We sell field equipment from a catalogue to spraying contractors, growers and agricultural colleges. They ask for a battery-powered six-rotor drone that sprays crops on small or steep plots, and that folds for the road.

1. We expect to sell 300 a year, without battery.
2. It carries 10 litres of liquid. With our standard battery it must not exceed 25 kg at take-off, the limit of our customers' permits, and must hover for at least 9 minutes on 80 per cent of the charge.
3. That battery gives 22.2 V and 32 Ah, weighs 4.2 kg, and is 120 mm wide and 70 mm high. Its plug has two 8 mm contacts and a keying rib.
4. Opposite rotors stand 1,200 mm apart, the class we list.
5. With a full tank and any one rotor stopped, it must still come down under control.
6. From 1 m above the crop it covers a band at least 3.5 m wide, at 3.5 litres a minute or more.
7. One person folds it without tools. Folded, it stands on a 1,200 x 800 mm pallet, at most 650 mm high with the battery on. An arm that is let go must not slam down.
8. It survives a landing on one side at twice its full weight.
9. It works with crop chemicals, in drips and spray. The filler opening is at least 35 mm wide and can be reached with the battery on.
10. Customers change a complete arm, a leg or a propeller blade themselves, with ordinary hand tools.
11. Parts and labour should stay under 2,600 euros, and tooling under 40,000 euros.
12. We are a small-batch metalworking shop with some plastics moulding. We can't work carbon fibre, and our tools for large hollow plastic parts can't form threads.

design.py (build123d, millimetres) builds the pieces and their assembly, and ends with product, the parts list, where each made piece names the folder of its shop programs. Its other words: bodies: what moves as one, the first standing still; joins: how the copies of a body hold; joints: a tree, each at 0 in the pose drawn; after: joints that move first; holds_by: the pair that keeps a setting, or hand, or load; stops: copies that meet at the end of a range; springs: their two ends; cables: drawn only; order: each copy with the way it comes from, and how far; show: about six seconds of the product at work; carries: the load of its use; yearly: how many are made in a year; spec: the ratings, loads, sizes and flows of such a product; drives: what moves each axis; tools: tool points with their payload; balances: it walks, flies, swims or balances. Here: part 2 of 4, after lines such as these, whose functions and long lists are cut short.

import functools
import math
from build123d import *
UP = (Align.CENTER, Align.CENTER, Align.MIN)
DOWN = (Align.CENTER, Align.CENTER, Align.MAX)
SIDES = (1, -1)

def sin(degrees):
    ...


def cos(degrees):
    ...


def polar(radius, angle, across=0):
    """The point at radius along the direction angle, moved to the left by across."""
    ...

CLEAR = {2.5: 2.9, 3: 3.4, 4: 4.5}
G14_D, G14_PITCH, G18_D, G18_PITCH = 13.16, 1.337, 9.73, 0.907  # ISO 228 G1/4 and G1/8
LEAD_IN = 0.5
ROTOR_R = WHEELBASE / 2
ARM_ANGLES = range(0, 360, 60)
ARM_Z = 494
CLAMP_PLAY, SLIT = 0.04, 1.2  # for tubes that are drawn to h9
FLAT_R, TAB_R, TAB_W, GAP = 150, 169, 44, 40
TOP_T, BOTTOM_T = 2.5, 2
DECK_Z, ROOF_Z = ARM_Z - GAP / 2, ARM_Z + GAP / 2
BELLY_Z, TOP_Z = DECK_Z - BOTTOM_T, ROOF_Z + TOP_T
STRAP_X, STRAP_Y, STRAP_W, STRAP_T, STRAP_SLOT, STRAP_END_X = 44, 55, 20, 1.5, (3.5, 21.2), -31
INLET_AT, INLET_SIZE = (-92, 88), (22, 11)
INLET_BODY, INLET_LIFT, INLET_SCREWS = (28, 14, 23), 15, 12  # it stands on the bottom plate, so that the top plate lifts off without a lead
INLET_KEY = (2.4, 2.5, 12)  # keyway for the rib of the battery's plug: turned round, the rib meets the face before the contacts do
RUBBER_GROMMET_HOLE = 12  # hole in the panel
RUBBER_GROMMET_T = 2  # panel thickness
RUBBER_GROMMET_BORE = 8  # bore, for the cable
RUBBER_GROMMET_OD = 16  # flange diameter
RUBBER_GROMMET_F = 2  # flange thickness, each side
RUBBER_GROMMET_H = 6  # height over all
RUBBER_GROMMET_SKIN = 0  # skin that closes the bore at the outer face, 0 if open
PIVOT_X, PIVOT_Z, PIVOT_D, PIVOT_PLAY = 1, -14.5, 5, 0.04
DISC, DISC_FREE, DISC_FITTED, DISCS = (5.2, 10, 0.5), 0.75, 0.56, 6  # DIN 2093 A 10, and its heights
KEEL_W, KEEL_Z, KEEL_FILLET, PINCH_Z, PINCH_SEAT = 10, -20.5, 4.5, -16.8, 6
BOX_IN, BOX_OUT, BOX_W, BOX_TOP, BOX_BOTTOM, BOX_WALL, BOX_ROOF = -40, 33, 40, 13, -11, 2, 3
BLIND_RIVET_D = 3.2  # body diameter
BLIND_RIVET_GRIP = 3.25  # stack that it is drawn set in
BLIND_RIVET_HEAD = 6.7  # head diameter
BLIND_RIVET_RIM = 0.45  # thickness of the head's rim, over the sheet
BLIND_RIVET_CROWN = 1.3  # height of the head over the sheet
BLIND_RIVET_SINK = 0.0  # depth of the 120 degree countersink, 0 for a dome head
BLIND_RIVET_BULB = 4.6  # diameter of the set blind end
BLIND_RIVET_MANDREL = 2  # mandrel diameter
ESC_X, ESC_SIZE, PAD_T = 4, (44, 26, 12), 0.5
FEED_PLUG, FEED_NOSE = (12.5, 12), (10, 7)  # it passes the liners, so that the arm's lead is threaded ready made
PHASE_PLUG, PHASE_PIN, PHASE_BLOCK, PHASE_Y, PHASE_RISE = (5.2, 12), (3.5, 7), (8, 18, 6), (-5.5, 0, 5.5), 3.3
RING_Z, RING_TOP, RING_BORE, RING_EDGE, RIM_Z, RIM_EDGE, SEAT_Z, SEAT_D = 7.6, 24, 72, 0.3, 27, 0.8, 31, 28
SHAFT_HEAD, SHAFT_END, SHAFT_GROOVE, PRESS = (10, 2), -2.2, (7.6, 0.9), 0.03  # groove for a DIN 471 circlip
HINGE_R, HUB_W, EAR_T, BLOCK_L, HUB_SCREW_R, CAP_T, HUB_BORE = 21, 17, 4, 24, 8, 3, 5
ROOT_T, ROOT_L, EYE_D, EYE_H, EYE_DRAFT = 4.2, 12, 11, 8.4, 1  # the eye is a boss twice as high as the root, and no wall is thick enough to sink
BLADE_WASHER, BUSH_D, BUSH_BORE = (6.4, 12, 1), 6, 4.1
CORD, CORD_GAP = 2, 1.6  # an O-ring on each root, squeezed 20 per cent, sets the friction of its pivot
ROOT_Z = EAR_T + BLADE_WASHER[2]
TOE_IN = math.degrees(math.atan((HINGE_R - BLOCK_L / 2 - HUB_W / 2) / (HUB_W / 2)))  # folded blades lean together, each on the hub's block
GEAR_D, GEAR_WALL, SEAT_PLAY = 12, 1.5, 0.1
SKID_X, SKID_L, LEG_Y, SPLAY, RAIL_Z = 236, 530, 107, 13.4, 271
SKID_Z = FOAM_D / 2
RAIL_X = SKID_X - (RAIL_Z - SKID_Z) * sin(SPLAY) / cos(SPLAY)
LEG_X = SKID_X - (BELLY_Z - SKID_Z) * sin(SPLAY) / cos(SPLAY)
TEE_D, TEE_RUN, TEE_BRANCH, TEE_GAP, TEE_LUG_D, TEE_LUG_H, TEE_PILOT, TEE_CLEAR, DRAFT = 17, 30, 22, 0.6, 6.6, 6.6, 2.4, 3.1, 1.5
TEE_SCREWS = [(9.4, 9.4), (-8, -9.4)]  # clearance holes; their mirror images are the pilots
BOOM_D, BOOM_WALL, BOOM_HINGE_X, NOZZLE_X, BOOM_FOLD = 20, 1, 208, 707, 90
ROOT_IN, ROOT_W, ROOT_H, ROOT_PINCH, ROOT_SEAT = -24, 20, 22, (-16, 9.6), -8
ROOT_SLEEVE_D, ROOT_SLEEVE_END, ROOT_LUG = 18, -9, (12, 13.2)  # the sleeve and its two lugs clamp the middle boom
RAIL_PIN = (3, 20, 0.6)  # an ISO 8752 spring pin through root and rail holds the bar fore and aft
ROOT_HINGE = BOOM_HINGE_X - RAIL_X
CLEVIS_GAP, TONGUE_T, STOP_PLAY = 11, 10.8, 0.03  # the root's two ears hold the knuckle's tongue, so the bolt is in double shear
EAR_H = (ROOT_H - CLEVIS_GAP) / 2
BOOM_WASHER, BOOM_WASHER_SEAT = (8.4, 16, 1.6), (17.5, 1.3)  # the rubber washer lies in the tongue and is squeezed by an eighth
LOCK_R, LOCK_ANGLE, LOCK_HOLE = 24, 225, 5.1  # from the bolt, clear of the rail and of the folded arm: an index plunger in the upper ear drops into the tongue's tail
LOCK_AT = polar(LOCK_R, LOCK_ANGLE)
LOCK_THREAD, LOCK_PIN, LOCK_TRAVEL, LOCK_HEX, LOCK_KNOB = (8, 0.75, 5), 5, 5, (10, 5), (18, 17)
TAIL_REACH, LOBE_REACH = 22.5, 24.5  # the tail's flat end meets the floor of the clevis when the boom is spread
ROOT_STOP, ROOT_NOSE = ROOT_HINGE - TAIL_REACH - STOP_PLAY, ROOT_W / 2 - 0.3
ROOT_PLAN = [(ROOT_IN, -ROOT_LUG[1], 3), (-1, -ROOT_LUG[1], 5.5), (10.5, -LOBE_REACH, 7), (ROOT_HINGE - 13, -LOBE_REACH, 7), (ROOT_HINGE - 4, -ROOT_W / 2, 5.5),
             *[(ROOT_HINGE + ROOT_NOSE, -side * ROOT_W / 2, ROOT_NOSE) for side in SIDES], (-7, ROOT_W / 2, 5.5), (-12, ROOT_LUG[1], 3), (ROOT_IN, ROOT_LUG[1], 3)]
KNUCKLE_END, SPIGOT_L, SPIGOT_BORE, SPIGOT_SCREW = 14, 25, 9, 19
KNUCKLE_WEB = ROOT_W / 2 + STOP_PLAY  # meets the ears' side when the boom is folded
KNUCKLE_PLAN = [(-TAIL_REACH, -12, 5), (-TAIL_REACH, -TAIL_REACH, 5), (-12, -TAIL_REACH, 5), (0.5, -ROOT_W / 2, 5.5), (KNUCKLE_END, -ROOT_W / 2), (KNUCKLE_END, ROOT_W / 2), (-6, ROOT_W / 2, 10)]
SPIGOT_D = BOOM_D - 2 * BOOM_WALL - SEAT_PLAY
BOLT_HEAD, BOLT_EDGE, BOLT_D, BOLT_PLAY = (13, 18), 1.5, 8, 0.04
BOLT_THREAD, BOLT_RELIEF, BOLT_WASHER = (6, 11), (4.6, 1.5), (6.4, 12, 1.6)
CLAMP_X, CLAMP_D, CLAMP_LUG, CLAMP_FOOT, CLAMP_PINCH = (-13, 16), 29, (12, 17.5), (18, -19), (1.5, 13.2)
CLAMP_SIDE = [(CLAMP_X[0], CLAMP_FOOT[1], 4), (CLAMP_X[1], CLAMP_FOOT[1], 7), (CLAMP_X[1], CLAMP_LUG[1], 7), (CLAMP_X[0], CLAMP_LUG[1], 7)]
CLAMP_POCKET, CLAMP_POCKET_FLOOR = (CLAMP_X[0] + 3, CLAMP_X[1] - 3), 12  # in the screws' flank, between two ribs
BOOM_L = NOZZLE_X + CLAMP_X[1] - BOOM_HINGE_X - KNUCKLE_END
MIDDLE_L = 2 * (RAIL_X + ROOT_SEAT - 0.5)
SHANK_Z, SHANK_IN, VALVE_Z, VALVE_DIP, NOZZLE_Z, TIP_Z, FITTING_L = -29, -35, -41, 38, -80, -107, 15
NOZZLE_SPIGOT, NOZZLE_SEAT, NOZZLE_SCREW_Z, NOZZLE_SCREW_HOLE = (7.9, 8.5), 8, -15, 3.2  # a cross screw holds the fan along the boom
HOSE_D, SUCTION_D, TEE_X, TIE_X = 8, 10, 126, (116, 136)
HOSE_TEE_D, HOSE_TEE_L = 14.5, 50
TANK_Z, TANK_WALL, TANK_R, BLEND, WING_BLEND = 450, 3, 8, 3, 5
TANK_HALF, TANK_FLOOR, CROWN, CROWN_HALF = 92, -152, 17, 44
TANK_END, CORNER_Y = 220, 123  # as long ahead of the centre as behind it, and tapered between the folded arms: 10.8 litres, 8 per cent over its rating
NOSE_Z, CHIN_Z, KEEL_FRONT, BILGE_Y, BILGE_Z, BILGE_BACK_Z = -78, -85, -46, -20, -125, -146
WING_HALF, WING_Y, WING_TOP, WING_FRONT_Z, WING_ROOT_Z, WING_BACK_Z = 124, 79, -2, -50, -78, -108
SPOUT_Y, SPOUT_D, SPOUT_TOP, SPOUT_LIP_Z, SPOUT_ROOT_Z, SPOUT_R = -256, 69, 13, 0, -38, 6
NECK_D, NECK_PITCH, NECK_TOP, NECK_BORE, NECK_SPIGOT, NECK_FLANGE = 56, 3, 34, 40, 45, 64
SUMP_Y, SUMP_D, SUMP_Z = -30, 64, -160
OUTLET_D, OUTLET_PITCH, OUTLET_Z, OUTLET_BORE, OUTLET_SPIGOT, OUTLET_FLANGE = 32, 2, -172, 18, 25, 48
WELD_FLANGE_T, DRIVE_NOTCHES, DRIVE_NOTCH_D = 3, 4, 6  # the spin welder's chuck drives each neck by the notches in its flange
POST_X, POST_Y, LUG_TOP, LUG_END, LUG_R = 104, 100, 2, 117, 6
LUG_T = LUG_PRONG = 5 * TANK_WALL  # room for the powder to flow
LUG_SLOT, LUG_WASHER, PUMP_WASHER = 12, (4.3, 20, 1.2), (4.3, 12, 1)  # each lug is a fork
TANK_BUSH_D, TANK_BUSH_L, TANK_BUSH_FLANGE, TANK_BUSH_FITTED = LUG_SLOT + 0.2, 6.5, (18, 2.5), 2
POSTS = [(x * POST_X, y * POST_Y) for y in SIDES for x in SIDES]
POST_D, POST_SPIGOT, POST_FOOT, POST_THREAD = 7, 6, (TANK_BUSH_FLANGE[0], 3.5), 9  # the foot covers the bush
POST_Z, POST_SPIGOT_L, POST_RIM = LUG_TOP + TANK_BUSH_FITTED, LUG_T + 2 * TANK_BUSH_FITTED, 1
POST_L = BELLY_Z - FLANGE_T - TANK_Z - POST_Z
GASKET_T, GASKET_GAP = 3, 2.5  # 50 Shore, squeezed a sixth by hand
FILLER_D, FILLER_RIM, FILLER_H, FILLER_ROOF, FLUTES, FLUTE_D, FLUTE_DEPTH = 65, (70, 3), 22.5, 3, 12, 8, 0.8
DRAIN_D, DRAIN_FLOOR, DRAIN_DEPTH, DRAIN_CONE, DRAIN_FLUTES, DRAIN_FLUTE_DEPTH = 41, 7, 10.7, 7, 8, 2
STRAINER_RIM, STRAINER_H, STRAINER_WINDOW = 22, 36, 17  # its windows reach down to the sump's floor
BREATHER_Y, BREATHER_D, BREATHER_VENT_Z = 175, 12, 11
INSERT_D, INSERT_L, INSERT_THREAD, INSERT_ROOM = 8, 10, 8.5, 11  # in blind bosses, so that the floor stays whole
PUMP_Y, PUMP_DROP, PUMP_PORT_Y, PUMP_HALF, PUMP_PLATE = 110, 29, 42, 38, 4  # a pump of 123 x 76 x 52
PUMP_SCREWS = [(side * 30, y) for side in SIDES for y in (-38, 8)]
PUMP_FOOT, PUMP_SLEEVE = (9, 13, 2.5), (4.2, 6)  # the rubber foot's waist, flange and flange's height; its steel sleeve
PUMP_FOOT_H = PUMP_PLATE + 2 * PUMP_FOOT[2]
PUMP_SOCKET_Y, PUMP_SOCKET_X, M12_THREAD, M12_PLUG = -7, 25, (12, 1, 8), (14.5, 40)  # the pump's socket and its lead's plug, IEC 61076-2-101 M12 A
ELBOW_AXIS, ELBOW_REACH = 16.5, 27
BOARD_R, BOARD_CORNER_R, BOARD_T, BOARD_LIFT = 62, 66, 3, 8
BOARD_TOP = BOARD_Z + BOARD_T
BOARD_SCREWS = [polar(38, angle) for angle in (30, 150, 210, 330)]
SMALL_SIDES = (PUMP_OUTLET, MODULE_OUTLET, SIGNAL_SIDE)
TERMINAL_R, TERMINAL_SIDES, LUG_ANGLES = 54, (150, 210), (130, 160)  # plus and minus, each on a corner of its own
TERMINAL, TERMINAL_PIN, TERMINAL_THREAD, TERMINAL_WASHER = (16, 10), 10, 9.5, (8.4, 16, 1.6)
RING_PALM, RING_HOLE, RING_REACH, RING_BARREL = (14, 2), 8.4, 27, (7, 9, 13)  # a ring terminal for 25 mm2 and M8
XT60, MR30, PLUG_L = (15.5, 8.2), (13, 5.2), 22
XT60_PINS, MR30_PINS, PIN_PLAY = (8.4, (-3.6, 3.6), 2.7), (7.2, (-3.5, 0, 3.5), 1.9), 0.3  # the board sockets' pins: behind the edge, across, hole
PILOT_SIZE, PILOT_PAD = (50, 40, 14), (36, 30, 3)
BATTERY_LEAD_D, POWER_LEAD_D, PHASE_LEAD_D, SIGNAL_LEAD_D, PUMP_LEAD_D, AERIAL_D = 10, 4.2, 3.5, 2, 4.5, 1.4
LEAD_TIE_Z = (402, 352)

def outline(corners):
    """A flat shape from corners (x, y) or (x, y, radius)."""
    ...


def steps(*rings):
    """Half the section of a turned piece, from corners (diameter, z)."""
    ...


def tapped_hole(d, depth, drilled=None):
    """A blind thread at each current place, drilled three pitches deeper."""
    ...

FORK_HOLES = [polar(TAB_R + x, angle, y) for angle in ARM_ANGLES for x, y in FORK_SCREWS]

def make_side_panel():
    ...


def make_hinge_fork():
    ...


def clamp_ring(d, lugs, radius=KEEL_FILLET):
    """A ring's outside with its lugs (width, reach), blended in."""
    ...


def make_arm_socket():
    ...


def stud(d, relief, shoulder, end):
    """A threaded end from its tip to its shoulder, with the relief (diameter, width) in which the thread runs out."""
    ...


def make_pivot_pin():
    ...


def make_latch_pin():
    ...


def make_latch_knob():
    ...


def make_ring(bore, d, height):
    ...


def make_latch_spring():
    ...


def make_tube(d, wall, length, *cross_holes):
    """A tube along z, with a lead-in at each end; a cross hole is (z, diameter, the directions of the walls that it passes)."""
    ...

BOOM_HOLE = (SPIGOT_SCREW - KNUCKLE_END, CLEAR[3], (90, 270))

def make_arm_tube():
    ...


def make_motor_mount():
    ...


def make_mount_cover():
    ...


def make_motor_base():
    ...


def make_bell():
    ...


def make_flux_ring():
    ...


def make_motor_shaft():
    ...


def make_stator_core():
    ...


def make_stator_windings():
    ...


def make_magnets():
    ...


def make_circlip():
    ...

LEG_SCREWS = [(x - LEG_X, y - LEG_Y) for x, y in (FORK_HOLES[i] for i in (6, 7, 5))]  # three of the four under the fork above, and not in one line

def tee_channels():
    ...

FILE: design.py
def make_tee_half():
    """Two of these, face to face, clamp a run along x and a branch along y."""
    with BuildPart() as tee:
        Cylinder(TEE_D / 2, TEE_RUN + 2, rotation=(0, 90, 0))
        Cylinder(TEE_D / 2 - 0.1, TEE_BRANCH + 1, rotation=(-90, 0, 0), align=UP)
        for x, y in ((TEE_RUN / 2, 0), (-TEE_RUN / 2, 0), (0, TEE_BRANCH)):
            split(bisect_by=Plane((x, y, 0), z_dir=Vector(x, y, 0).normalized() * -cos(DRAFT) - Vector(0, 0, sin(DRAFT))))
        with Locations(*[(side * x, y) for x, y in TEE_SCREWS for side in SIDES]):
            Cone(TEE_LUG_D / 2 + TEE_LUG_H * sin(DRAFT), TEE_LUG_D / 2, TEE_LUG_H, align=UP)
        split(bisect_by=Plane.XY.offset(TEE_GAP / 2))
        add(tee_channels(), mode=Mode.SUBTRACT)
        for side, d in ((1, TEE_CLEAR), (-1, TEE_PILOT)):
            with Locations(*[(side * x, y) for x, y in TEE_SCREWS]):
                Hole(d / 2)
    return tee.part


# Boom


def root_sleeve():
    thick, reach = ROOT_LUG
    return Plane.YZ * clamp_ring(ROOT_SLEEVE_D, [(thick, side * reach) for side in SIDES]).rotate(Axis.Z, 90)


ROOT_SCREWS = [(ROOT_PINCH[0], side * ROOT_PINCH[1]) for side in SIDES]
ROOT_LOCK = (ROOT_HINGE + LOCK_AT[0], LOCK_AT[1])


def make_boom_root():
    with BuildPart() as root:
        extrude(Pos(ROOT_SLEEVE_END, 0, 0) * root_sleeve(), amount=ROOT_IN - ROOT_SLEEVE_END)
        with Locations((ROOT_SLEEVE_END, 0, 0)):
            Box(2 * ROOT_HINGE, 2 * LOBE_REACH, ROOT_H, align=(Align.MIN, Align.CENTER, Align.CENTER))
        extrude(outline(ROOT_PLAN), amount=ROOT_H, both=True, mode=Mode.INTERSECT)
        with Locations((ROOT_STOP, 0, 0)):
            Box(2 * ROOT_HINGE, 3 * LOBE_REACH, CLEVIS_GAP, align=(Align.MIN, Align.CENTER, Align.CENTER), mode=Mode.SUBTRACT)
        with Locations(Plane.XZ):
            Hole((GEAR_D + CLAMP_PLAY) / 2)  # the rail
        Hole(RAIL_PIN[0] / 2)
        with Locations(Location((ROOT_IN, 0, 0), (0, -90, 0))):
            CounterSinkHole((GEAR_D + CLAMP_PLAY) / 2, GEAR_D / 2 + LEAD_IN, ROOT_SEAT - ROOT_IN, 90)
        Box(2 * ROOT_W, 2 * ROOT_W, SLIT, align=(Align.MAX, Align.CENTER, Align.CENTER), mode=Mode.SUBTRACT)
        with Locations((ROOT_HINGE, 0)):
            Hole(BOLT_D / 2)
        with Locations((*ROOT_LOCK, ROOT_H / 2)):
            Hole(LOCK_THREAD[0] / 2, EAR_H)  # M8 x 0.75
        with Locations(*ROOT_SCREWS):
            Hole(1.5)
            Cylinder(CLEAR[3] / 2, ROOT_W, align=DOWN, mode=Mode.SUBTRACT)
        with Locations(*[(x, y, -ROOT_LUG[0] / 2) for x, y in ROOT_SCREWS]):
            Cylinder(PINCH_SEAT / 2, ROOT_H, align=DOWN, mode=Mode.SUBTRACT)
    return root.part


def make_boom_knuckle():
    with BuildPart() as knuckle:
        extrude(outline(KNUCKLE_PLAN), amount=TONGUE_T / 2, both=True)
        with Locations((KNUCKLE_WEB, 0, 0)):
            Box(KNUCKLE_END - KNUCKLE_WEB, ROOT_W, ROOT_H, align=(Align.MIN, Align.CENTER, Align.CENTER))
        with Locations((0, 0, TONGUE_T / 2)):
            CounterBoreHole(BOLT_D / 2, BOOM_WASHER_SEAT[0] / 2, BOOM_WASHER_SEAT[1])
        with Locations((*LOCK_AT, TONGUE_T / 2)):
            CounterSinkHole(LOCK_HOLE / 2, LOCK_HOLE / 2 + 0.3, counter_sink_angle=90)
        with BuildSketch(Plane.YZ.offset(KNUCKLE_END)):
            Circle(SPIGOT_D / 2)
            Circle(SPIGOT_BORE / 2, mode=Mode.SUBTRACT)
        extrude(amount=SPIGOT_L)
        chamfer(knuckle.faces().sort_by(Axis.X)[-1].outer_wire().edges(), LEAD_IN)
        with Locations(Plane.XZ):
            with Locations((SPIGOT_SCREW, 0)):
                Hole(1.5)
    return knuckle.part


BOLT_SHANK = ROOT_H - 0.4  # it ends inside the upper ear: the nut is drawn up until the fold holds with 2 N m
BOLT_END = BOLT_SHANK + BOLT_THREAD[1]
BOLT_STUD = stud(BOLT_THREAD[0], BOLT_RELIEF, BOLT_SHANK, BOLT_END)
BOLT_PROFILE = [(BOLT_D - 0.8, BOLT_SHANK), (BOLT_D - BOLT_PLAY, BOLT_SHANK - 0.4), (BOLT_D - BOLT_PLAY, EAR_H), (BOLT_D + PRESS, EAR_H - 0.3), (BOLT_D + PRESS, 0),
                (BOLT_HEAD[0], 0), (BOLT_HEAD[0], BOLT_EDGE - BOLT_HEAD[1]), (BOLT_HEAD[0] - 2 * BOLT_EDGE, -BOLT_HEAD[1])]


def make_boom_bolt():
    with BuildPart() as bolt:  # pressed into the lower ear, so that a fold never works on the nut
        with BuildSketch(Plane.XZ):
            add(steps((0, BOLT_END), *BOLT_STUD, *BOLT_PROFILE, (0, -BOLT_HEAD[1])))
        revolve()
    return bolt.part


def make_middle_boom():
    return make_tube(GEAR_D, GEAR_WALL, MIDDLE_L)


def make_outer_boom():
    return make_tube(BOOM_D, BOOM_WALL, BOOM_L, BOOM_HOLE)


def make_nozzle_clamp():
    with BuildPart() as clamp:
        with BuildSketch(Plane.YZ.offset(CLAMP_X[0])):
            add(clamp_ring(CLAMP_D, [CLAMP_LUG, CLAMP_FOOT]))
            Circle((BOOM_D + CLAMP_PLAY) / 2, mode=Mode.SUBTRACT)
            Rectangle(SLIT, CLAMP_D, align=(Align.CENTER, Align.MIN), mode=Mode.SUBTRACT)
        extrude(amount=CLAMP_X[1] - CLAMP_X[0])
        extrude(Plane.XZ * outline(CLAMP_SIDE), amount=CLAMP_D, both=True, mode=Mode.INTERSECT)
        with Locations((CLAMP_POCKET[0], CLAMP_POCKET_FLOOR, 0)):
            Box(CLAMP_POCKET[1] - CLAMP_POCKET[0], CLAMP_D, CLAMP_D, align=(Align.MIN, Align.MIN, Align.CENTER), mode=Mode.SUBTRACT)
        with Locations(Location((CLAMP_PINCH[0], CLAMP_D / 2, CLAMP_PINCH[1]), (-90, 0, 0))):
            Hole(PINCH_SEAT / 2, (CLAMP_D - CLAMP_LUG[0]) / 2)
            Hole(CLEAR[3] / 2, CLAMP_D / 2)
            Hole(1.5, CLAMP_D)
        Cylinder(NOZZLE_SEAT / 2, CLAMP_D * 2, align=DOWN, mode=Mode.SUBTRACT)
        with Locations(Location((0, CLAMP_D / 2, NOZZLE_SCREW_Z), (-90, 0, 0))):
            Hole(PINCH_SEAT / 2, (CLAMP_D - CLAMP_FOOT[0]) / 2)
            Hole(NOZZLE_SCREW_HOLE / 2, CLAMP_D / 2)
    return clamp.part


# Tank


def facet_block(half, length, z0, z1, facets, inset, radius=TANK_R):
    """A block with round edges, cut on both hands by planes through three points."""
    with BuildPart() as block:
        with Locations((0, 0, (z0 + z1) / 2)):
            Box(2 * (half - radius), 2 * (length - radius), z1 - z0 - 2 * radius)
        for a, b, c in facets:
            inward = (Vector(b) - Vector(a)).cross(Vector(c) - Vector(a)).normalized()
            inward *= math.copysign(1, inward.dot(Vector(0, 0, CHIN_Z / 2) - Vector(a)))
            for side in SIDES if abs(inward.X) > 1e-6 else (1,):
                way = Vector(side * inward.X, inward.Y, inward.Z)
                split(bisect_by=Plane(Vector(side * a[0], a[1], a[2]) + way * radius, z_dir=way))
        offset(amount=radius - inset)
    return block.part


INSERTS = [(x, PUMP_Y + y, TANK_FLOOR) for x, y in PUMP_SCREWS]


@functools.cache
def tank_form(inset=0):
    """The tank's outside or, inset by its wall, its room."""
    chin, nose = (TANK_HALF, -CORNER_Y, CHIN_Z), (CROWN_HALF, -TANK_END, NOSE_Z)
    keel, bilge = (CROWN_HALF, KEEL_FRONT, TANK_FLOOR), (TANK_HALF, BILGE_Y, BILGE_Z)
    roof = ((TANK_HALF, 0, 0), (TANK_HALF, 1, 0), (CROWN_HALF, 0, CROWN))
    ends = [((TANK_HALF, way * CORNER_Y, 0), (TANK_HALF, way * CORNER_Y, 1), (CROWN_HALF, way * TANK_END, 0)) for way in SIDES]
    underside = [(nose, keel, (0, -TANK_END, NOSE_Z)), (chin, nose, keel), (chin, keel, bilge), (bilge, keel, (TANK_HALF, CORNER_Y, BILGE_BACK_Z))]
    belly = facet_block(TANK_HALF, TANK_END, TANK_FLOOR, CROWN, [roof, *ends, *underside], inset)
    wings = facet_block(WING_HALF, WING_Y, BILGE_Z + 8, WING_TOP, [((WING_HALF, -WING_Y, WING_FRONT_Z), (TANK_HALF, -WING_Y, WING_ROOT_Z), (WING_HALF, WING_Y, WING_BACK_Z))], inset)
    lugs = facet_block(LUG_END, POST_Y + LUG_SLOT / 2 + LUG_PRONG, LUG_TOP - LUG_T, LUG_TOP, [], inset, LUG_R)
    with BuildPart() as spout:
        with BuildSketch(Plane.XY.offset(SPOUT_TOP - inset)):
            SlotCenterPoint((0, -TANK_END), (0, SPOUT_Y), SPOUT_D - 2 * inset)
        extrude(amount=3 * SPOUT_ROOT_Z)
        way = Vector(0, SPOUT_LIP_Z - SPOUT_ROOT_Z, -TANK_END - SPOUT_Y + SPOUT_D / 2).normalized()
        split(bisect_by=Plane(Vector(0, -TANK_END, SPOUT_ROOT_Z) + way * inset, z_dir=way))
        fillet([edge for face in spout.faces().filter_by(GeomType.PLANE) if abs(face.normal_at().Z) > 0.5 for edge in face.edges()], SPOUT_R - inset)
        split(bisect_by=Plane.XZ.offset(TANK_END - 2 * TANK_R))
    with BuildPart() as sump:
        with Locations((0, SUMP_Y, SUMP_Z + inset)):
            Cylinder(SUMP_D / 2 - inset, 35, align=UP)
        fillet(sump.edges().sort_by(Axis.Z)[0], SPOUT_R - inset)
    with BuildPart() as form:
        add(belly)
        for body, blend in ((wings, WING_BLEND), (lugs, BLEND), (spout.part, BLEND), (sump.part, BLEND)):
            add(body)
            fillet(form.edges(Select.NEW), blend + inset)
        with BuildSketch():
            with Locations(*[(x + math.copysign(LUG_T, x), y) for x, y in POSTS]):
                SlotCenterToCenter(2 * LUG_T, LUG_SLOT + 2 * inset)
        extrude(amount=2 * LUG_T, both=True, mode=Mode.SUBTRACT)
        if inset:
            fillet(form.edges(Select.NEW), inset / 2)  # the melt fills out the corners
        with BuildSketch(Plane.XZ):  # the wall grows round a pin for each insert
            add(outline([(0, -1), (INSERT_D / 2 + inset, -1), (INSERT_D / 2 + inset, INSERT_ROOM + inset, *[inset] * (inset > 0)), (0, INSERT_ROOM + inset)]))
        boss = revolve(mode=Mode.PRIVATE)
        with Locations(*INSERTS):
            add(boss, mode=Mode.SUBTRACT)
        if inset:
            fillet(form.edges(Select.NEW), inset / 2)
    return form.part


TANK_HOLES = [((0, SPOUT_Y, SPOUT_TOP), -1, NECK_SPIGOT), ((0, SUMP_Y, SUMP_Z), 1, OUTLET_SPIGOT), ((0, BREATHER_Y, CROWN), -1, BREATHER_D)]  # where, which way in, diameter


def make_tank():
    with BuildPart() as tank:  # rotomoulded at this yearly number, with spin-welded necks
        add(tank_form())
        add(tank_form(TANK_WALL), mode=Mode.SUBTRACT)
        for at, _, d in TANK_HOLES:
            with Locations(at):
                Cylinder(d / 2, 2 * TANK_WALL + 2, mode=Mode.SUBTRACT)
    return tank.part


FILLER_NECK = (NECK_D, NECK_PITCH, NECK_TOP - SPOUT_TOP, NECK_BORE, NECK_SPIGOT, NECK_FLANGE)
OUTLET_NECK = (OUTLET_D, OUTLET_PITCH, SUMP_Z - OUTLET_Z, OUTLET_BORE, OUTLET_SPIGOT, OUTLET_FLANGE)


def neck_relief(d, pitch):
    """The groove in which the thread runs out: its diameter, and the height at which it ends."""
    return d - 1.4 * pitch, WELD_FLANGE_T + 1.5 * pitch


def make_neck(d, pitch, length, bore, spigot, flange):
    """A spin-weld fitting: the spigot centres it in the wall, and the whole face of its flange is the weld."""
    relief, thread_end = neck_relief(d, pitch)
    with BuildPart() as neck:  # it is spun on until 0.4 of the wall has melted, and is drawn before it sinks
        with BuildSketch(Plane.XZ):
            add(steps((bore, -TANK_WALL), (spigot - 2 * LEAD_IN, -TANK_WALL), (spigot, LEAD_IN - TANK_WALL), (spigot, 0), (flange, 0), (flange, WELD_FLANGE_T), (relief, WELD_FLANGE_T),
                      (relief, thread_end), (d, thread_end), (d, length - pitch / 2), (d - pitch, length), (bore, length)))
        revolve()
        with PolarLocations(flange / 2, DRIVE_NOTCHES):
            Hole(DRIVE_NOTCH_D / 2)
    return neck.part


def make_filler_neck():
    return make_neck(*FILLER_NECK)


def make_outlet_neck():
    return make_neck(*OUTLET_NECK)


POST_PROFILE = [(POST_D, POST_L), (POST_D, POST_FOOT[1]), (POST_FOOT[0], POST_RIM), (POST_FOOT[0], 0)]


def make_tank_post():
    with BuildPart() as post:
        with BuildSketch(Plane.XZ):
            add(steps((0, POST_L), *POST_PROFILE, (0, 0)))
        revolve()
        Cylinder(POST_SPIGOT / 2, POST_SPIGOT_L, align=DOWN)  # through both bushes: the screw clamps metal, and this length sets their squeeze
        with Locations(Pos(0, 0, POST_L), Pos(0, 0, -POST_SPIGOT_L) * Rot(180, 0, 0)):
            tapped_hole(4, POST_THREAD)
    return post.part


def make_tank_bush():
    """As moulded; the back of its flange is z = 0, and its sleeve points down."""
    (flange, thick), end = TANK_BUSH_FLANGE, -TANK_BUSH_FLANGE[1] - TANK_BUSH_L
    with BuildPart() as bush:
        with BuildSketch(Plane.XZ):
            add(steps((POST_SPIGOT, 0), (flange, 0), (flange, -thick), (TANK_BUSH_D, -thick), (TANK_BUSH_D, end + 1.5), (TANK_BUSH_D - 2, end), (POST_SPIGOT, end)))
        revolve()
    return bush.part


FILLER_DEPTH = FILLER_H - FILLER_ROOF
FILLER_PROFILE = [(FILLER_RIM[0], 0), (FILLER_RIM[0], FILLER_RIM[1]), (FILLER_D, FILLER_RIM[1]), (FILLER_D, FILLER_H - 1.5), (FILLER_D - 3, FILLER_H)]
FILLER_RELIEF, DRAIN_RELIEF = 5.5, 3.2
FLUTE_R, DRAIN_FLUTE_R = (FILLER_D + FLUTE_D) / 2 - FLUTE_DEPTH, (DRAIN_D + FLUTE_D) / 2 - DRAIN_FLUTE_DEPTH


def cap_bore(d, depth, relief):
    """A cap's thread, with the relief that also holds its gasket."""
    return [(d + 0.6, depth), (d + 0.6, depth - relief), (d, depth - relief), (d, LEAD_IN), (d + 2 * LEAD_IN, 0)]


def make_filler_cap():
    with BuildPart() as cap:
        with BuildSketch(Plane.XZ):
            add(steps(*FILLER_PROFILE, (0, FILLER_H), (0, FILLER_DEPTH), *cap_bore(NECK_D, FILLER_DEPTH, FILLER_RELIEF)))
        revolve()
        with BuildSketch(Plane.XY.offset(FILLER_RIM[1])):
            with PolarLocations(FLUTE_R, FLUTES):
                Circle(FLUTE_D / 2)
        extrude(amount=FILLER_H, mode=Mode.SUBTRACT)
    return cap.part


DRAIN_H = DRAIN_DEPTH + DRAIN_FLOOR
DRAIN_PROFILE = [(DRAIN_D, 0), (DRAIN_D, DRAIN_H - DRAIN_CONE), (DRAIN_D - 2 * DRAIN_CONE, DRAIN_H)]


def make_outlet_cap():
    with BuildPart() as cap:
        with BuildSketch(Plane.XZ):
            add(steps(*DRAIN_PROFILE, (G14_D, DRAIN_H), (G14_D, DRAIN_DEPTH), *cap_bore(OUTLET_D, DRAIN_DEPTH, DRAIN_RELIEF)))
        revolve()
        with PolarLocations(DRAIN_FLUTE_R, DRAIN_FLUTES):
            Hole(FLUTE_D / 2)
    return cap.part


FILLER_GASKET, OUTLET_GASKET = (NECK_BORE + 6, NECK_D, GASKET_T), (STRAINER_RIM + 0.6, OUTLET_D - 0.4, GASKET_T)


def make_filler_gasket():
    return make_ring(*FILLER_GASKET)


def make_outlet_gasket():
    return make_ring(*OUTLET_GASKET)


BOARD_EDGE = [polar(BOARD_R, angle, side * ((BOARD_CORNER_R - BOARD_R * cos(30)) / sin(30))) for angle in ARM_ANGLES for side in (-1, 1)]
TERMINALS = [polar(TERMINAL_R, angle) for angle in TERMINAL_SIDES]


def make_distribution_board():
    with BuildPart() as board:
        extrude(outline(BOARD_EDGE), amount=BOARD_T)
        with Locations(*BOARD_SCREWS):
            Hole(1.6)
        with Locations(*TERMINALS):
            Hole((TERMINAL_PIN + PIN_PLAY) / 2)
        for edge, angles, (behind, row, d) in ((BOARD_R, ARM_ANGLES, XT60_PINS), (BOARD_CORNER_R, SMALL_SIDES, MR30_PINS)):
            with Locations(*[polar(edge - behind, angle, across) for angle in angles for across in row]):
                Hole(d / 2)
    return board.part

# Bought parts


def make_screw(kind, d, length):
    """ISO 4762 cap, ISO 7380 button, ISO 10642 countersunk or ISO 7049 tapping screw."""
    head, high = {"cap": {3: (5.5, 3), 4: (7, 4)}, "button": {2.5: (4.7, 1.4), 3: (5.7, 1.65), 4: (7.6, 2.2), 8: (14, 4.4)}, "sunk": {3: (6.7, 0)}, "tapping": {2.9: (5.5, 2.4)}}[kind][d]
    crown = {"cap": [(d, 0), (head, 0), (head, 0.9 * high), (0.9 * head, high)], "button": [(d, 0), (head, 0), (head, 0.15 * high), (0.85 * head, 0.55 * high), (0.6 * head, high)],
             "sunk": [(d, (d - head) / 2), (head, 0)], "tapping": [(d, 0), (head, 0), (head, 0.6 * high), (0.65 * head, high)]}[kind]
    tip = (0.2 * d, 0.8 * d) if kind == "tapping" else (0.77 * d, 0.12 * d)
    with BuildPart() as screw:
        with BuildSketch(Plane.XZ):
            add(steps((0, -length), (tip[0], -length), (d, tip[1] - length), *crown, (0, high)))
        revolve()
        with BuildSketch(Plane.XY.offset(high)):
            RegularPolygon((0.42 if kind == "cap" else 0.31) * d, 6, major_radius=False)
        extrude(amount=-0.35 * d, mode=Mode.SUBTRACT)
    return screw.part


def make_hexagon(across, d, height):
    with BuildPart() as hexagon:
        with BuildSketch():
            RegularPolygon(across / 2, 6, major_radius=False)
            Circle(d / 2, mode=Mode.SUBTRACT)
        extrude(amount=height)
    return hexagon.part


def make_standoff(length, thread_depth):
    with BuildPart() as standoff:
        Cylinder(0.59 * 5.5, length, align=UP)
        chamfer(standoff.edges().filter_by(GeomType.CIRCLE), 0.08 * 5.5)
        with BuildSketch():
            RegularPolygon(5.5 / 2, 6, major_radius=False, rotation=30)
        extrude(amount=length, mode=Mode.INTERSECT)
        with Locations((0, 0, 0), (0, 0, length - thread_depth)):
            Cylinder(1.5, thread_depth, align=UP, mode=Mode.SUBTRACT)
    return standoff.part


def make_lock_nut(d):
    """ISO 10511."""
    across, hexagon, collar, height = {3: (5.5, 2.4, 5, 4), 4: (7, 3.2, 6.4, 5), 6: (10, 5.2, 9, 7)}[d]
    with BuildPart() as nut:
        add(make_hexagon(across, d, hexagon))
        Cylinder(collar / 2, height, align=UP)
        Hole(d / 2)
    return nut.part


def make_disc_spring():
    """As fitted, with its outer edge on z = 0."""
    bore, d, thickness = DISC
    with BuildPart() as disc:
        with BuildSketch(Plane.XZ):
            add(steps((d, 0), (d, thickness), (bore, DISC_FITTED), (bore, DISC_FITTED - thickness)))
        revolve()
    return disc.part


def make_rail_pin():
    """As driven in, with its slot in the line of the load."""
    d, length, wall = RAIL_PIN
    with BuildPart() as pin:
        Cylinder(d / 2, length)
        chamfer(pin.edges().filter_by(GeomType.CIRCLE), wall / 2)
        Hole(d / 2 - wall)
        Box(0.6 * wall, d, length, align=(Align.CENTER, Align.MAX, Align.CENTER), mode=Mode.SUBTRACT)
    return pin.part


def make_blind_rivet_body():
    bore, back = BLIND_RIVET_MANDREL / 2, -BLIND_RIVET_GRIP
    with BuildPart() as body:
        with BuildSketch(Plane.XZ):
            with BuildLine():
                Polyline((BLIND_RIVET_HEAD / 2, BLIND_RIVET_RIM), (BLIND_RIVET_HEAD / 2, 0), (BLIND_RIVET_D / 2, -BLIND_RIVET_SINK), (BLIND_RIVET_D / 2, back))
                Spline((BLIND_RIVET_D / 2, back), (BLIND_RIVET_BULB / 2, back - 0.4 * BLIND_RIVET_D), (0.54 * BLIND_RIVET_D, back - BLIND_RIVET_D), tangents=((1, 0), (-0.2, -1)))  # swollen by the mandrel
                Polyline((0.54 * BLIND_RIVET_D, back - BLIND_RIVET_D), (bore, back - BLIND_RIVET_D), (bore, BLIND_RIVET_CROWN))
                ThreePointArc((bore, BLIND_RIVET_CROWN), (0.32 * BLIND_RIVET_HEAD, BLIND_RIVET_RIM + 0.72 * (BLIND_RIVET_CROWN - BLIND_RIVET_RIM)), (BLIND_RIVET_HEAD / 2, BLIND_RIVET_RIM))
            make_face()
        revolve(axis=Axis.Z)
    return body.part


def make_blind_rivet_mandrel():
    top, tail = 0.3 * BLIND_RIVET_CROWN, -BLIND_RIVET_GRIP - BLIND_RIVET_D
    with BuildPart() as mandrel:
        with Locations((0, 0, (top + tail) / 2)):
            Cylinder(BLIND_RIVET_MANDREL / 2, top - tail)  # broken off inside the head
        with Locations((0, 0, tail - 0.2 * BLIND_RIVET_D)):
            Cylinder(0.46 * BLIND_RIVET_D, 0.4 * BLIND_RIVET_D)
        fillet(mandrel.edges().group_by(Axis.Z)[0], 0.25 * BLIND_RIVET_D)
    return mandrel.part


def make_boom_lock_body():
    d, pitch, length = LOCK_THREAD
    with BuildPart() as body:
        Cylinder(d / 2, length, align=DOWN)
        chamfer(body.edges().sort_by(Axis.Z)[0], 0.6 * pitch)
        add(make_hexagon(LOCK_HEX[0], LOCK_PIN, LOCK_HEX[1]))
        Hole(LOCK_PIN / 2 + 0.03)
    return body.part


def make_boom_lock_pin():
    low, r, high = LOCK_HEX[1] + 0.3, LOCK_KNOB[0] / 2, LOCK_KNOB[1]
    with BuildPart() as pin:
        with Locations((0, 0, low)):
            Cylinder(LOCK_PIN / 2, low + LOCK_THREAD[2] + LOCK_TRAVEL, align=DOWN)
        chamfer(pin.edges().sort_by(Axis.Z)[0], 0.3)
        with BuildSketch(Plane.XZ):
            with BuildLine():
                neck = Spline((0.62 * r, low), (0.94 * r, low + 0.55 * high), tangents=((-0.1, 1), (1, 0.9)))
                rim = ThreePointArc(neck @ 1, (r, low + 0.65 * high), (0.93 * r, low + 0.76 * high))
                crown = Spline(rim @ 1, (0, low + high), tangents=((-0.6, 0.5), (-1, 0)))
                Polyline(crown @ 1, (0, low), neck @ 0)
            make_face()
        revolve()
    return pin.part


def make_blade_o_ring():
    with BuildPart() as ring:
        Torus((BUSH_D + CORD) / 2, CORD / 2)
    return ring.part


def make_block(size):
    with BuildPart() as block:
        with BuildSketch():
            RectangleRounded(size[0], size[1], min(3, size[1] / 5))
        extrude(amount=size[2])
    return block.part


def feed_key(tight=0):
    with BuildSketch() as key:
        Circle(FEED_NOSE[0] / 2 + tight)
        with Locations((0, FEED_NOSE[0] / 2 - 1)):
            Rectangle(FEED_NOSE[0], 2, align=(Align.CENTER, Align.MIN), mode=Mode.SUBTRACT)
    return key.sketch


def make_speed_controller():
    """Its feed socket and its three phase sockets all open toward -x."""
    length, _, height = ESC_SIZE
    with BuildPart() as case:
        add(make_block(ESC_SIZE))
        extrude(Plane.YZ.offset(-length / 2) * Pos(0, height / 2) * feed_key(), amount=FEED_NOSE[1], mode=Mode.SUBTRACT)
        with Locations((length / 2, 0, height)):
            Box(*PHASE_BLOCK, align=(Align.MAX, Align.CENTER, Align.MIN))
        with Locations(*[Location((length / 2 - PHASE_BLOCK[0], y, height + PHASE_RISE), (0, -90, 0)) for y in PHASE_Y]):
            Hole(PHASE_PIN[0] / 2, PHASE_PIN[1])
    return case.part


def make_feed_plug():
    with BuildPart() as plug:
        with BuildSketch(Plane.YZ):
            Circle(FEED_PLUG[0] / 2)
        extrude(amount=-FEED_PLUG[1])
        chamfer(plug.edges().filter_by(GeomType.CIRCLE), LEAD_IN)
        extrude(Plane.YZ * feed_key(0.02), amount=FEED_NOSE[1] - 0.5)
    return plug.part


def make_phase_plug():
    with BuildPart() as plug:
        Cylinder(PHASE_PIN[0] / 2 + 0.02, PHASE_PIN[1] - 0.5, align=UP)
        chamfer(plug.edges().sort_by(Axis.Z)[-1], LEAD_IN)
        Cylinder(PHASE_PLUG[0] / 2, PHASE_PLUG[1], align=DOWN)
    return plug.part


def make_flight_controller():
    with BuildPart() as case:
        add(make_block(PILOT_SIZE))
        chamfer(case.faces().sort_by(Axis.Z)[-1].edges(), 1)
        with Locations((0, 0, PILOT_SIZE[2] / 2)):  # the keyed plugs in its four sides
            Box(PILOT_SIZE[0] + 8, 26, 6)
            Box(20, PILOT_SIZE[1] + 8, 6)
    return case.part


def make_board_socket(size, pins):
    """Lies on the board with its mouth along +x; x = 0 is the board's edge."""
    behind, row, d = pins
    with BuildPart() as socket:
        with Locations((0, 0, size[1] / 2)):
            Box(behind + 2, *size, align=(Align.MAX, Align.CENTER, Align.CENTER))
        with Locations(*[(-behind, across) for across in row]):
            Cylinder((d - PIN_PLAY) / 2, BOARD_T + 1, align=DOWN)
        extrude(Plane.YZ * plug_key(size, 0.04), amount=7)
    return socket.part


def plug_key(size, tight=0):
    half, high = size[0] / 2 - 1 + tight, size[1] - 1
    return outline([(-half, 1), (half - 1.2, 1), (half, 2.2), (half, high - 1.2), (half - 1.2, high), (-half, high)])


def make_plug(size):
    with BuildPart() as plug:
        with Locations((0, 0, size[1] / 2)):
            Box(PLUG_L, *size, align=(Align.MIN, Align.CENTER, Align.CENTER))
        chamfer(plug.faces().sort_by(Axis.X)[-1].edges(), 0.8)
        extrude(Plane.YZ * plug_key(size), amount=7, mode=Mode.SUBTRACT)
    return plug.part


def make_power_terminal():
    d, height = TERMINAL
    with BuildPart() as terminal:
        Cylinder(d / 2, height, align=UP)
        Cylinder(TERMINAL_PIN / 2, BOARD_T + 1.5, align=DOWN)
        with Locations((0, 0, height)):
            Hole(4, TERMINAL_THREAD)
    return terminal.part


def make_ring_terminal():
    """Its palm lies on z = 0, and the lead leaves along +x."""
    (width, thickness), (bore, d, length) = RING_PALM, RING_BARREL
    with BuildPart() as ring:
        with BuildSketch():
            Circle(width / 2)
            Rectangle(width / 2 + 1.1, width, align=(Align.MIN, Align.CENTER))
            Circle(RING_HOLE / 2, mode=Mode.SUBTRACT)
        extrude(amount=thickness)
        with BuildSketch(Plane.YZ.offset(width / 2 + 1)):
            with Locations((0, thickness / 2)):
                RectangleRounded(width, thickness, 0.2 * thickness)
        with BuildSketch(Plane.YZ.offset(RING_REACH - length)):
            with Locations((0, d / 2)):
                RectangleRounded(d, d, d / 2 - 0.02)
        loft()
        with BuildSketch(Plane.YZ.offset(RING_REACH - length)):
            with Locations((0, d / 2)):
                Circle(d / 2)
                Circle(bore / 2, mode=Mode.SUBTRACT)
        extrude(amount=length)
    return ring.part


def make_battery_socket():
    top = TOP_Z + 1 - DECK_Z - INLET_LIFT
    with BuildPart() as socket:
        add(make_block(INLET_BODY))
        with BuildSketch():
            RectangleRounded(*INLET_SIZE, 3)
        extrude(amount=top)
        chamfer(socket.faces().sort_by(Axis.Z)[-1].edges(), LEAD_IN)
        with Locations((5.5, 0, top), (-5.5, 0, top)):
            Hole(4, 10)
        with Locations((0, INLET_SIZE[1] / 2, top)):
            Box(*INLET_KEY, align=(Align.CENTER, Align.MAX, Align.MAX), mode=Mode.SUBTRACT)
        with Locations(*[Location((side * INLET_SCREWS / 2, 0, 0), (180, 0, 0)) for side in SIDES]):
            Hole(1.5, 6)
    return socket.part


def make_rubber_grommet_grommet():
    with BuildPart() as grommet:
        with Locations((0, 0, RUBBER_GROMMET_F / 2), (0, 0, -RUBBER_GROMMET_T - RUBBER_GROMMET_F / 2)):
            Cylinder(RUBBER_GROMMET_OD / 2, RUBBER_GROMMET_F)
        fillet(grommet.edges(), 0.4 * RUBBER_GROMMET_F)
        with Locations((0, 0, -RUBBER_GROMMET_T / 2)):
            Cylinder(RUBBER_GROMMET_HOLE / 2, RUBBER_GROMMET_T)  # the groove that the panel sits in
        with Locations((0, 0, RUBBER_GROMMET_F - RUBBER_GROMMET_SKIN)):
            Cylinder(RUBBER_GROMMET_BORE / 2, RUBBER_GROMMET_H - RUBBER_GROMMET_SKIN, align=(Align.CENTER, Align.CENTER, Align.MAX), mode=Mode.SUBTRACT)
        rims = grommet.edges().filter_by(GeomType.CIRCLE).filter_by(lambda e: abs(e.radius - RUBBER_GROMMET_BORE / 2) < 0.01).sort_by(Axis.Z)
        fillet(rims[:1] if RUBBER_GROMMET_SKIN else rims, 0.2 * RUBBER_GROMMET_F)
    return grommet.part


def make_snap_bush(hole, wall):
    """Its flange lies on z = 0, its sleeve lines the hole below, and its barb stands behind the wall."""
    with BuildPart() as bush:
        with BuildSketch(Plane.XZ):
            add(steps((hole - 1.6, 0.8), (hole + 3, 0.8), (hole + 3, 0), (hole - 0.1, 0), (hole - 0.1, -wall), (hole + 0.8, -wall), (hole - 0.6, -wall - 2), (hole - 1.6, -wall - 2)))
        revolve()
    return bush.part


def make_split_bush(hole, wall, leads):
    """It goes round the leads once their plugs are through; the hole squeezes it on them, and takes their pull off the plug."""
    with BuildPart() as bush:
        add(make_snap_bush(hole, wall))
        Cylinder(hole / 2 - 0.5, wall, align=DOWN)
        for y, x, d in leads:
            with Locations((x, y)):
                Hole(d / 2)
    return bush.part


def make_strap(arch):
    """Wound twice through two slots while no battery is on, z = 0 on the top plate, with its buckle and its loose end."""
    x, under = STRAP_X + STRAP_T, -TOP_T - 2 * STRAP_T
    path = [(-x, under, 3.2), (x, under, 3.2), (x, 5, 4), *arch[::-1], (-x, 5, 4)]
    with BuildPart() as strap:
        with BuildSketch(Plane.XZ):
            loop = add(outline(path))
            add(offset(loop, -2 * STRAP_T, mode=Mode.PRIVATE), mode=Mode.SUBTRACT)
            with Locations((STRAP_END_X, 4)):
                end = Rectangle(STRAP_T, STRAP_X * 2, align=(Align.CENTER, Align.MIN), mode=Mode.PRIVATE)
            add(end & loop)
        extrude(amount=STRAP_W / 2, both=True)
        with BuildSketch(Plane.YZ.offset(-x - 2)):
            with Locations((0, 9)):
                RectangleRounded(STRAP_W + 8, 18, 2)
                RectangleRounded(STRAP_W + 1, 10, 1, mode=Mode.SUBTRACT)
        extrude(amount=3.5)
    return strap.part


def make_nozzle_body():
    """Anti-drip body; its origin is the boom's axis, and the hose comes from -x."""
    branch = Location((0, 0, VALVE_Z), (0, -90 - VALVE_DIP, 0))
    shank = Location((19, 0, SHANK_Z), (0, -90, 0))
    with BuildPart() as body:
        with BuildSketch(Plane.XZ):
            foot, (d, length) = CLAMP_FOOT[1], NOZZLE_SPIGOT
            add(steps((0, foot + length), (d - 2 * LEAD_IN, foot + length), (d, foot + length - LEAD_IN), (d, foot), (18, foot), (18, NOZZLE_Z + 14), (21, NOZZLE_Z + 12),
                      (21, NOZZLE_Z), (16, NOZZLE_Z), (16, NOZZLE_Z - 8), (0, NOZZLE_Z - 8)))
        revolve()
        with Locations(Location((0, 0, NOZZLE_SCREW_Z), (90, 0, 0))):
            Hole(1.5)
        with Locations(shank):
            Cylinder(6.5, 19 - SHANK_IN, align=UP)
        with Locations(*[shank * Pos(0, 0, 13 - SHANK_IN - 6 * i) for i in range(3)]):  # barbs for a push-on hose
            Cone(7.2, 6.4, 4, align=UP)
        with Locations(branch):
            Cylinder(8.5, 34, align=UP)
        with Locations(branch * Pos(0, 0, 29)):
            Cylinder(10.5, 4, align=UP)
        with Locations(branch * Pos(0, 0, 33)):  # the diaphragm valve's cap, with four grips
            Cylinder(13.5, 9, align=UP)
            Cone(12.5, 9.5, 21, align=UP)
            with PolarLocations(11.5, 4):
                Box(8, 3, 16, align=UP)
        with BuildSketch(Plane.XZ):  # the web under the valve's branch
            add(outline([(0, VALVE_Z), (-20, VALVE_Z - 16), (-19, NOZZLE_Z + 5), (0, NOZZLE_Z + 5)]))
            with Locations((-13.5, NOZZLE_Z + 12)):
                Circle(1.5, mode=Mode.SUBTRACT)
        extrude(amount=1, both=True)
        with Locations((0, 0, SHANK_Z + 4)):
            Cylinder(3.5, -NOZZLE_Z, align=DOWN, mode=Mode.SUBTRACT)
        with Locations(Location((SHANK_IN, 0, SHANK_Z), (0, -90, 0))):
            Hole(G18_D / 2, 8)
            Hole(3, -SHANK_IN)
    return body.part


def make_nozzle_cap():
    with BuildPart() as cap:
        with BuildSketch(Plane.XZ):
            add(steps((16, NOZZLE_Z), (28, NOZZLE_Z), (28, NOZZLE_Z - 10), (23, NOZZLE_Z - 13), (21, NOZZLE_Z - 20), (0, NOZZLE_Z - 20), (0, NOZZLE_Z - 8), (16, NOZZLE_Z - 8)))
        revolve()
        with Locations((0, 0, NOZZLE_Z)):
            with PolarLocations(13.5, 6):
                Box(4.5, 3.5, 10, align=DOWN)
        with Locations((0, 0, TIP_Z)):
            Box(4, 26, NOZZLE_Z - TIP_Z - 9, align=UP)  # the wings, by which it is turned into its bayonet
            Box(16, 6, 8, align=UP)  # the flat-fan tip
            Box(20, 1.2, 2, align=UP, mode=Mode.SUBTRACT)
        Hole(1)
        with Locations((0, 0, NOZZLE_Z)):
            Hole(2.5, NOZZLE_Z - TIP_Z - 4)
    return cap.part


def make_fitting_body():
    with BuildPart() as body:
        add(make_hexagon(13, 6, 5))
        Cylinder(6.4, FITTING_L, align=UP)
        Cylinder(G18_D / 2, 6, align=DOWN)
        Hole(3)
        with Locations((0, 0, FITTING_L)):
            Hole(HOSE_D / 2 + 0.1, 12)
    return body.part


def make_collar(hose):
    with BuildPart() as collar:
        with BuildSketch(Plane.XZ):
            add(steps((hose + 0.2, 0), (hose + 3, 0), (hose + 3, 1.2), (hose + 7, 1.2), (hose + 7, 3.2), (hose + 6, 4), (hose + 0.2, 4)))
        revolve()
    return collar.part


def make_elbow():
    """Its seat is z = 0, with the thread upward; the hose goes in from -x."""
    mouth = Location((4 - ELBOW_REACH, 0, -ELBOW_AXIS), (0, -90, 0))
    with BuildPart() as elbow:
        with Locations((0, 0, -5.5)):
            add(make_hexagon(16, 7, 5.5))
        Cylinder(G14_D / 2, DRAIN_FLOOR - 0.5, align=UP)
        Cylinder(7.8, ELBOW_AXIS, align=DOWN)
        with Locations((0, 0, -ELBOW_AXIS)):
            Sphere(8.5, rotation=(0, 0, 90))
        with Locations(mouth):
            Cylinder(9, ELBOW_REACH - 8, align=DOWN)
            Hole(SUCTION_D / 2 + 0.1, 17)
            Hole(3.5, ELBOW_REACH - 1)
        with Locations((0, 0, DRAIN_FLOOR)):
            Hole(3.4, DRAIN_FLOOR + ELBOW_AXIS)
    return elbow.part


def make_hose_tee():
    ends = [Location((side * HOSE_TEE_L / 2, 0, 0), (0, side * 90, 0)) for side in SIDES] + [Location((0, HOSE_TEE_L / 2, 0), (-90, 0, 0))]
    with BuildPart() as tee:
        Cylinder(HOSE_TEE_D / 2, HOSE_TEE_L - 6, rotation=(0, 90, 0))
        Cylinder(HOSE_TEE_D / 2 - 0.3, HOSE_TEE_L / 2 - 3, rotation=(-90, 0, 0), align=UP)
        with Locations((0, 0, -2)):
            Cylinder(8, HOSE_TEE_D - 2, rotation=(90, 0, 0))  # the boss in its middle
        with Locations(*ends):
            Cylinder(5.2, 4, align=DOWN)
            Cylinder(6.9, 1.6, align=DOWN)
            Hole(HOSE_D / 2 + 0.1, 17)
        Cylinder(3, HOSE_TEE_L, rotation=(0, 90, 0), mode=Mode.SUBTRACT)
        Cylinder(2.9, HOSE_TEE_L, rotation=(-90, 0, 0), align=UP, mode=Mode.SUBTRACT)
    return tee.part


def make_cable_tie(d):
    """Drawn round a tube along x and what lies under it, of the diameter d."""
    drop = (GEAR_D + d) / 2
    with BuildPart() as tie:
        with BuildSketch(Plane.YZ):
            for grow, mode in ((1, Mode.ADD), (0, Mode.SUBTRACT)):
                Circle(GEAR_D / 2 + grow, mode=mode)
                with Locations((0, -drop)):
                    Circle(d / 2 + grow, mode=mode)
                slant = math.degrees(math.asin((GEAR_D - d) / 2 / drop))
                (x, y), (low_x, low_y) = polar(GEAR_D / 2 + grow, -slant), polar(d / 2 + grow, -slant)
                Polygon((x, y), (-x, y), (-low_x, low_y - drop), (low_x, low_y - drop), align=None, mode=mode)
        extrude(amount=1.25, both=True)
        with Locations((0, 0, GEAR_D / 2 + 0.3)):
            Box(4.7, 5, 3.6, align=UP)
            Box(2.5, 1, 8, align=UP)
    return tie.part


def make_tube_plug():
    with BuildPart() as plug:
        with BuildSketch(Plane.XZ):
            bore = BOOM_D - 2 * BOOM_WALL + 0.1
            add(steps((0, 3), (BOOM_D - 2, 3), (BOOM_D, 2), (BOOM_D, 0), (bore, 0), (bore, -10), (bore - 1, -11), (bore - 2.4, -11), (bore - 2.4, 0), (0, 0)))
        revolve()
    return plug.part


def make_strainer():
    with BuildPart() as strainer:
        with BuildSketch(Plane.XZ):
            d = OUTLET_BORE - 0.6
            add(steps((d - 2.4, 0), (STRAINER_RIM, 0), (STRAINER_RIM, GASKET_GAP), (d, GASKET_GAP), (d, STRAINER_H), (0, STRAINER_H), (0, STRAINER_H - 1.5), (d - 2.4, STRAINER_H - 1.5)))
        revolve()
        with Locations((0, 0, STRAINER_H - 2.5)):
            with PolarLocations(OUTLET_BORE / 2, 6):
                Box(6, 6.5, STRAINER_WINDOW, align=DOWN, mode=Mode.SUBTRACT)  # windows, spanned by the mesh
    return strainer.part


def make_insert():
    with BuildPart() as insert:  # z = 0 is the tank's outside; its knurl stands 0.25 proud and is melted in
        Cylinder(INSERT_D / 2 + PRESS, INSERT_L, align=UP)
        chamfer(insert.edges().sort_by(Axis.Z)[-1], LEAD_IN)
        Cylinder(2, INSERT_THREAD, align=UP, mode=Mode.SUBTRACT)
    return insert.part


def make_breather():
    inside = -TANK_WALL - 0.1
    with BuildPart() as breather:  # its barb snaps behind the wall; its float is in the head
        with BuildSketch(Plane.XZ):
            add(steps((0, 15), (16, 15), (18, 14), (18, 0), (BREATHER_D, 0), (BREATHER_D, inside), (BREATHER_D + 0.7, inside), (BREATHER_D - 1, inside - 4), (9, inside - 4), (9, 13.5), (0, 13.5)))
        revolve()
        with Locations((0, 0, inside)):
            Box(20, 3, 4, align=DOWN, mode=Mode.SUBTRACT)  # slots, which let out the air under the crown
        with Locations(Location((0, 0, BREATHER_VENT_Z), (0, 90, 0))):
            Hole(2)
    return breather.part


def make_pump():
    """Its origin is on the motor's axis, y; the head is toward +y and the feet are up."""
    along = (90, 0, 0)
    with BuildPart() as pump:
        with BuildSketch(Plane.XZ.offset(-62)):
            RectangleRounded(46, 46, 8)
        extrude(amount=42)
        with Locations(Location((0, 20, 0), along)):
            Cylinder(22, 81, align=UP)
        chamfer(pump.faces().sort_by(Axis.Y)[0].edges(), 2)
        with Locations((0, -15, PUMP_DROP)):
            Box(2 * PUMP_HALF, 62, PUMP_PLATE, align=DOWN)
            Box(24, 62, 20, align=DOWN)
        with Locations(*[(x, y, PUMP_DROP) for x, y in PUMP_SCREWS]):
            Hole(PUMP_FOOT[0] / 2, PUMP_PLATE)
        for side, d in ((-1, SUCTION_D), (1, HOSE_D)):
            with Locations(Location((side * PUMP_HALF, PUMP_PORT_Y, 0), (0, side * 90, 0))):
                Cylinder(d / 2 + 3, PUMP_HALF - 20, align=DOWN)
                Hole(d / 2 + 0.1, 14)
        with Locations(Location((PUMP_SOCKET_X, PUMP_SOCKET_Y, 0), (0, 90, 0))):
            Cylinder(8, 5, align=DOWN)
            Cylinder(M12_THREAD[0] / 2, M12_THREAD[2], align=UP)
        for y, d, length in ((34, 24, 14), (20, 6.1, 90), (-8, 39, 34)):  # eccentric, shaft and rotor turn in these
            with Locations(Location((0, y, 0), along)):
                Cylinder(d / 2, length, align=UP, mode=Mode.SUBTRACT)
    return pump.part


def make_pump_plug():
    """Moulded on the lead; its collar screws on the pump's socket, down to z = 0."""
    d, length = M12_PLUG
    with BuildPart() as plug:
        with BuildSketch(Plane.XZ):
            add(steps((M12_THREAD[0], 0), (d, 0), (d, 12), (d - 3, 12), (d - 3, 14), (d - 1, 14), (d - 1, length - 12), (PUMP_LEAD_D + 3, length), (0, length), (0, M12_THREAD[2] + 2),
                      (M12_THREAD[0], M12_THREAD[2] + 2)))
        revolve()
    return plug.part


def make_pump_rotor():
    with BuildPart() as rotor:
        for x, y, d, length in ((0, 30, 6, 90.5), (0, -8.2, 37, 33.6), (2, 32, 17, 10)):
            with Locations(Location((x, y, 0), (90, 0, 0))):
                Cylinder(d / 2, length, align=UP)
    return rotor.part


def make_pump_foot():
    waist, flange, high = PUMP_FOOT
    with BuildPart() as foot:
        with BuildSketch(Plane.XZ):
            add(steps((PUMP_SLEEVE[1], 0), (flange, 0), (flange, high), (waist, high), (waist, PUMP_FOOT_H - high), (flange, PUMP_FOOT_H - high), (flange, PUMP_FOOT_H),
                      (PUMP_SLEEVE[1], PUMP_FOOT_H)))
        revolve()
    return foot.part


# Places

ARMS = [Pos(0, 0, ARM_Z) * Rot(0, 0, angle) for angle in ARM_ANGLES]
FORKS = [arm * Pos(TAB_R, 0, 0) for arm in ARMS]
MOUNTS = [arm * Pos(ROTOR_R, 0, 0) for arm in ARMS]
MOTORS = [mount * Pos(0, 0, BOX_TOP) for mount in MOUNTS]
HUBS = [motor * Pos(0, 0, SEAT_Z) * Rot(0, 0, 90) for motor in MOTORS]
BLADES = [[hub * Pos(side * HINGE_R, 0, ROOT_Z + EYE_H / 2) * Rot(0, 0, 90 + side * TOE_IN) for side in SIDES] for hub in HUBS]
HALVES = [Rot(0, 0, 0), Rot(0, 0, 180)]  # right and left
LEG_TOPS = [half * Pos(LEG_X, side * LEG_Y, BELLY_Z) for side in SIDES for half in HALVES]
LEGS = [top * Rot(0, 180 - SPLAY, 0) for top in LEG_TOPS]  # z runs down the leg
LEG_UP, LEG_OUT = (-sin(SPLAY), 0, cos(SPLAY)), (cos(SPLAY), 0, sin(SPLAY))
TEES = [*[half * Plane((SKID_X, side * LEG_Y, SKID_Z), (0, 1, 0), LEG_OUT).location for side in SIDES for half in HALVES],
        *[half * Plane((RAIL_X, side * LEG_Y, RAIL_Z), Vector(LEG_UP) * side, LEG_OUT).location for side in SIDES for half in HALVES]]
TEE_HALVES = [tee * Rot(0, turn, 0) for tee in TEES for turn in (0, 180)]
LEAD_TIES, AERIAL_TIES = [[Plane((side * (SKID_X - (z - SKID_Z) * sin(SPLAY) / cos(SPLAY)), LEG_Y, z), (side * LEG_UP[0], *LEG_UP[1:]), (0, 1, 0)).location for z in LEAD_TIE_Z]
                          for side in SIDES]  # on the right and the left rear leg
ROOTS = [half * Pos(RAIL_X, 0, RAIL_Z) for half in HALVES]
KNUCKLES = [half * Pos(BOOM_HINGE_X, 0, RAIL_Z) for half in HALVES]
NOZZLES = [half * Pos(NOZZLE_X, 0, RAIL_Z) for half in HALVES]
TANK = Pos(0, 0, TANK_Z)
DRAIN_Z = TANK_Z + OUTLET_Z - GASKET_GAP
ELBOW = Pos(0, SUMP_Y, DRAIN_Z - DRAIN_FLOOR)
PUMP = Pos(0, PUMP_Y, TANK_Z + TANK_FLOOR - PUMP_FOOT[2] - PUMP_DROP)
PUMP_FEET = [TANK * Pos(x, y, z - PUMP_FOOT_H) for x, y, z in INSERTS]
RINGS = [Location((*at, BOARD_TOP + TERMINAL[1]), angle) for at, angle in zip(TERMINALS, LUG_ANGLES)]
ESC_IN, ESC_MIDDLE = ESC_X - ESC_SIZE[0] / 2, BOX_BOTTOM + PAD_T + ESC_SIZE[2] / 2
PHASE_X, PHASE_Z = ESC_X + ESC_SIZE[0] / 2 - PHASE_BLOCK[0], ESC_MIDDLE + ESC_SIZE[2] / 2 + PHASE_RISE
OUTLETS = [Rot(0, 0, angle) * Pos(BOARD_R, 0, BOARD_TOP) for angle in ARM_ANGLES]
SMALL_OUTLETS = [Rot(0, 0, angle) * Pos(BOARD_CORNER_R, 0, BOARD_TOP) for angle in SMALL_SIDES]
FLIP, TO_X, TO_MINUS_X, TO_Y, TO_MINUS_Y = Rot(180, 0, 0), Rot(0, 90, 0), Rot(0, -90, 0), Rot(-90, 0, 0), Rot(90, 0, 0)  # where they turn z
PIVOTS = [fork * Pos(PIVOT_X, 0, PIVOT_Z) * TO_Y for fork in FORKS]
SHARED_HOLES = [tuple((top * Pos(x, side * y, 0)).position)[:2] for top, side in zip(LEG_TOPS, (1, 1, -1, -1)) for x, y in LEG_SCREWS]
PLAIN_HOLES = [hole for hole in FORK_HOLES if all(math.dist(hole, shared) > 1 for shared in SHARED_HOLES)]

if __name__ == "__main__":
    panel, fork, socket, pivot_pin, latch_pin, knob, spring = make_side_panel(), make_hinge_fork(), make_arm_socket(), make_pivot_pin(), make_latch_pin(), make_latch_knob(), make_latch_spring()
    arm_tube, mount, cover, base, bell, flux_ring, shaft = make_arm_tube(), make_motor_mount(), make_mount_cover(), make_motor_base(), make_bell(), make_flux_ring(), make_motor_shaft()
    core, windings, magnets, circlip = make_stator_core(), make_stator_windings(), make_magnets(), make_circlip()
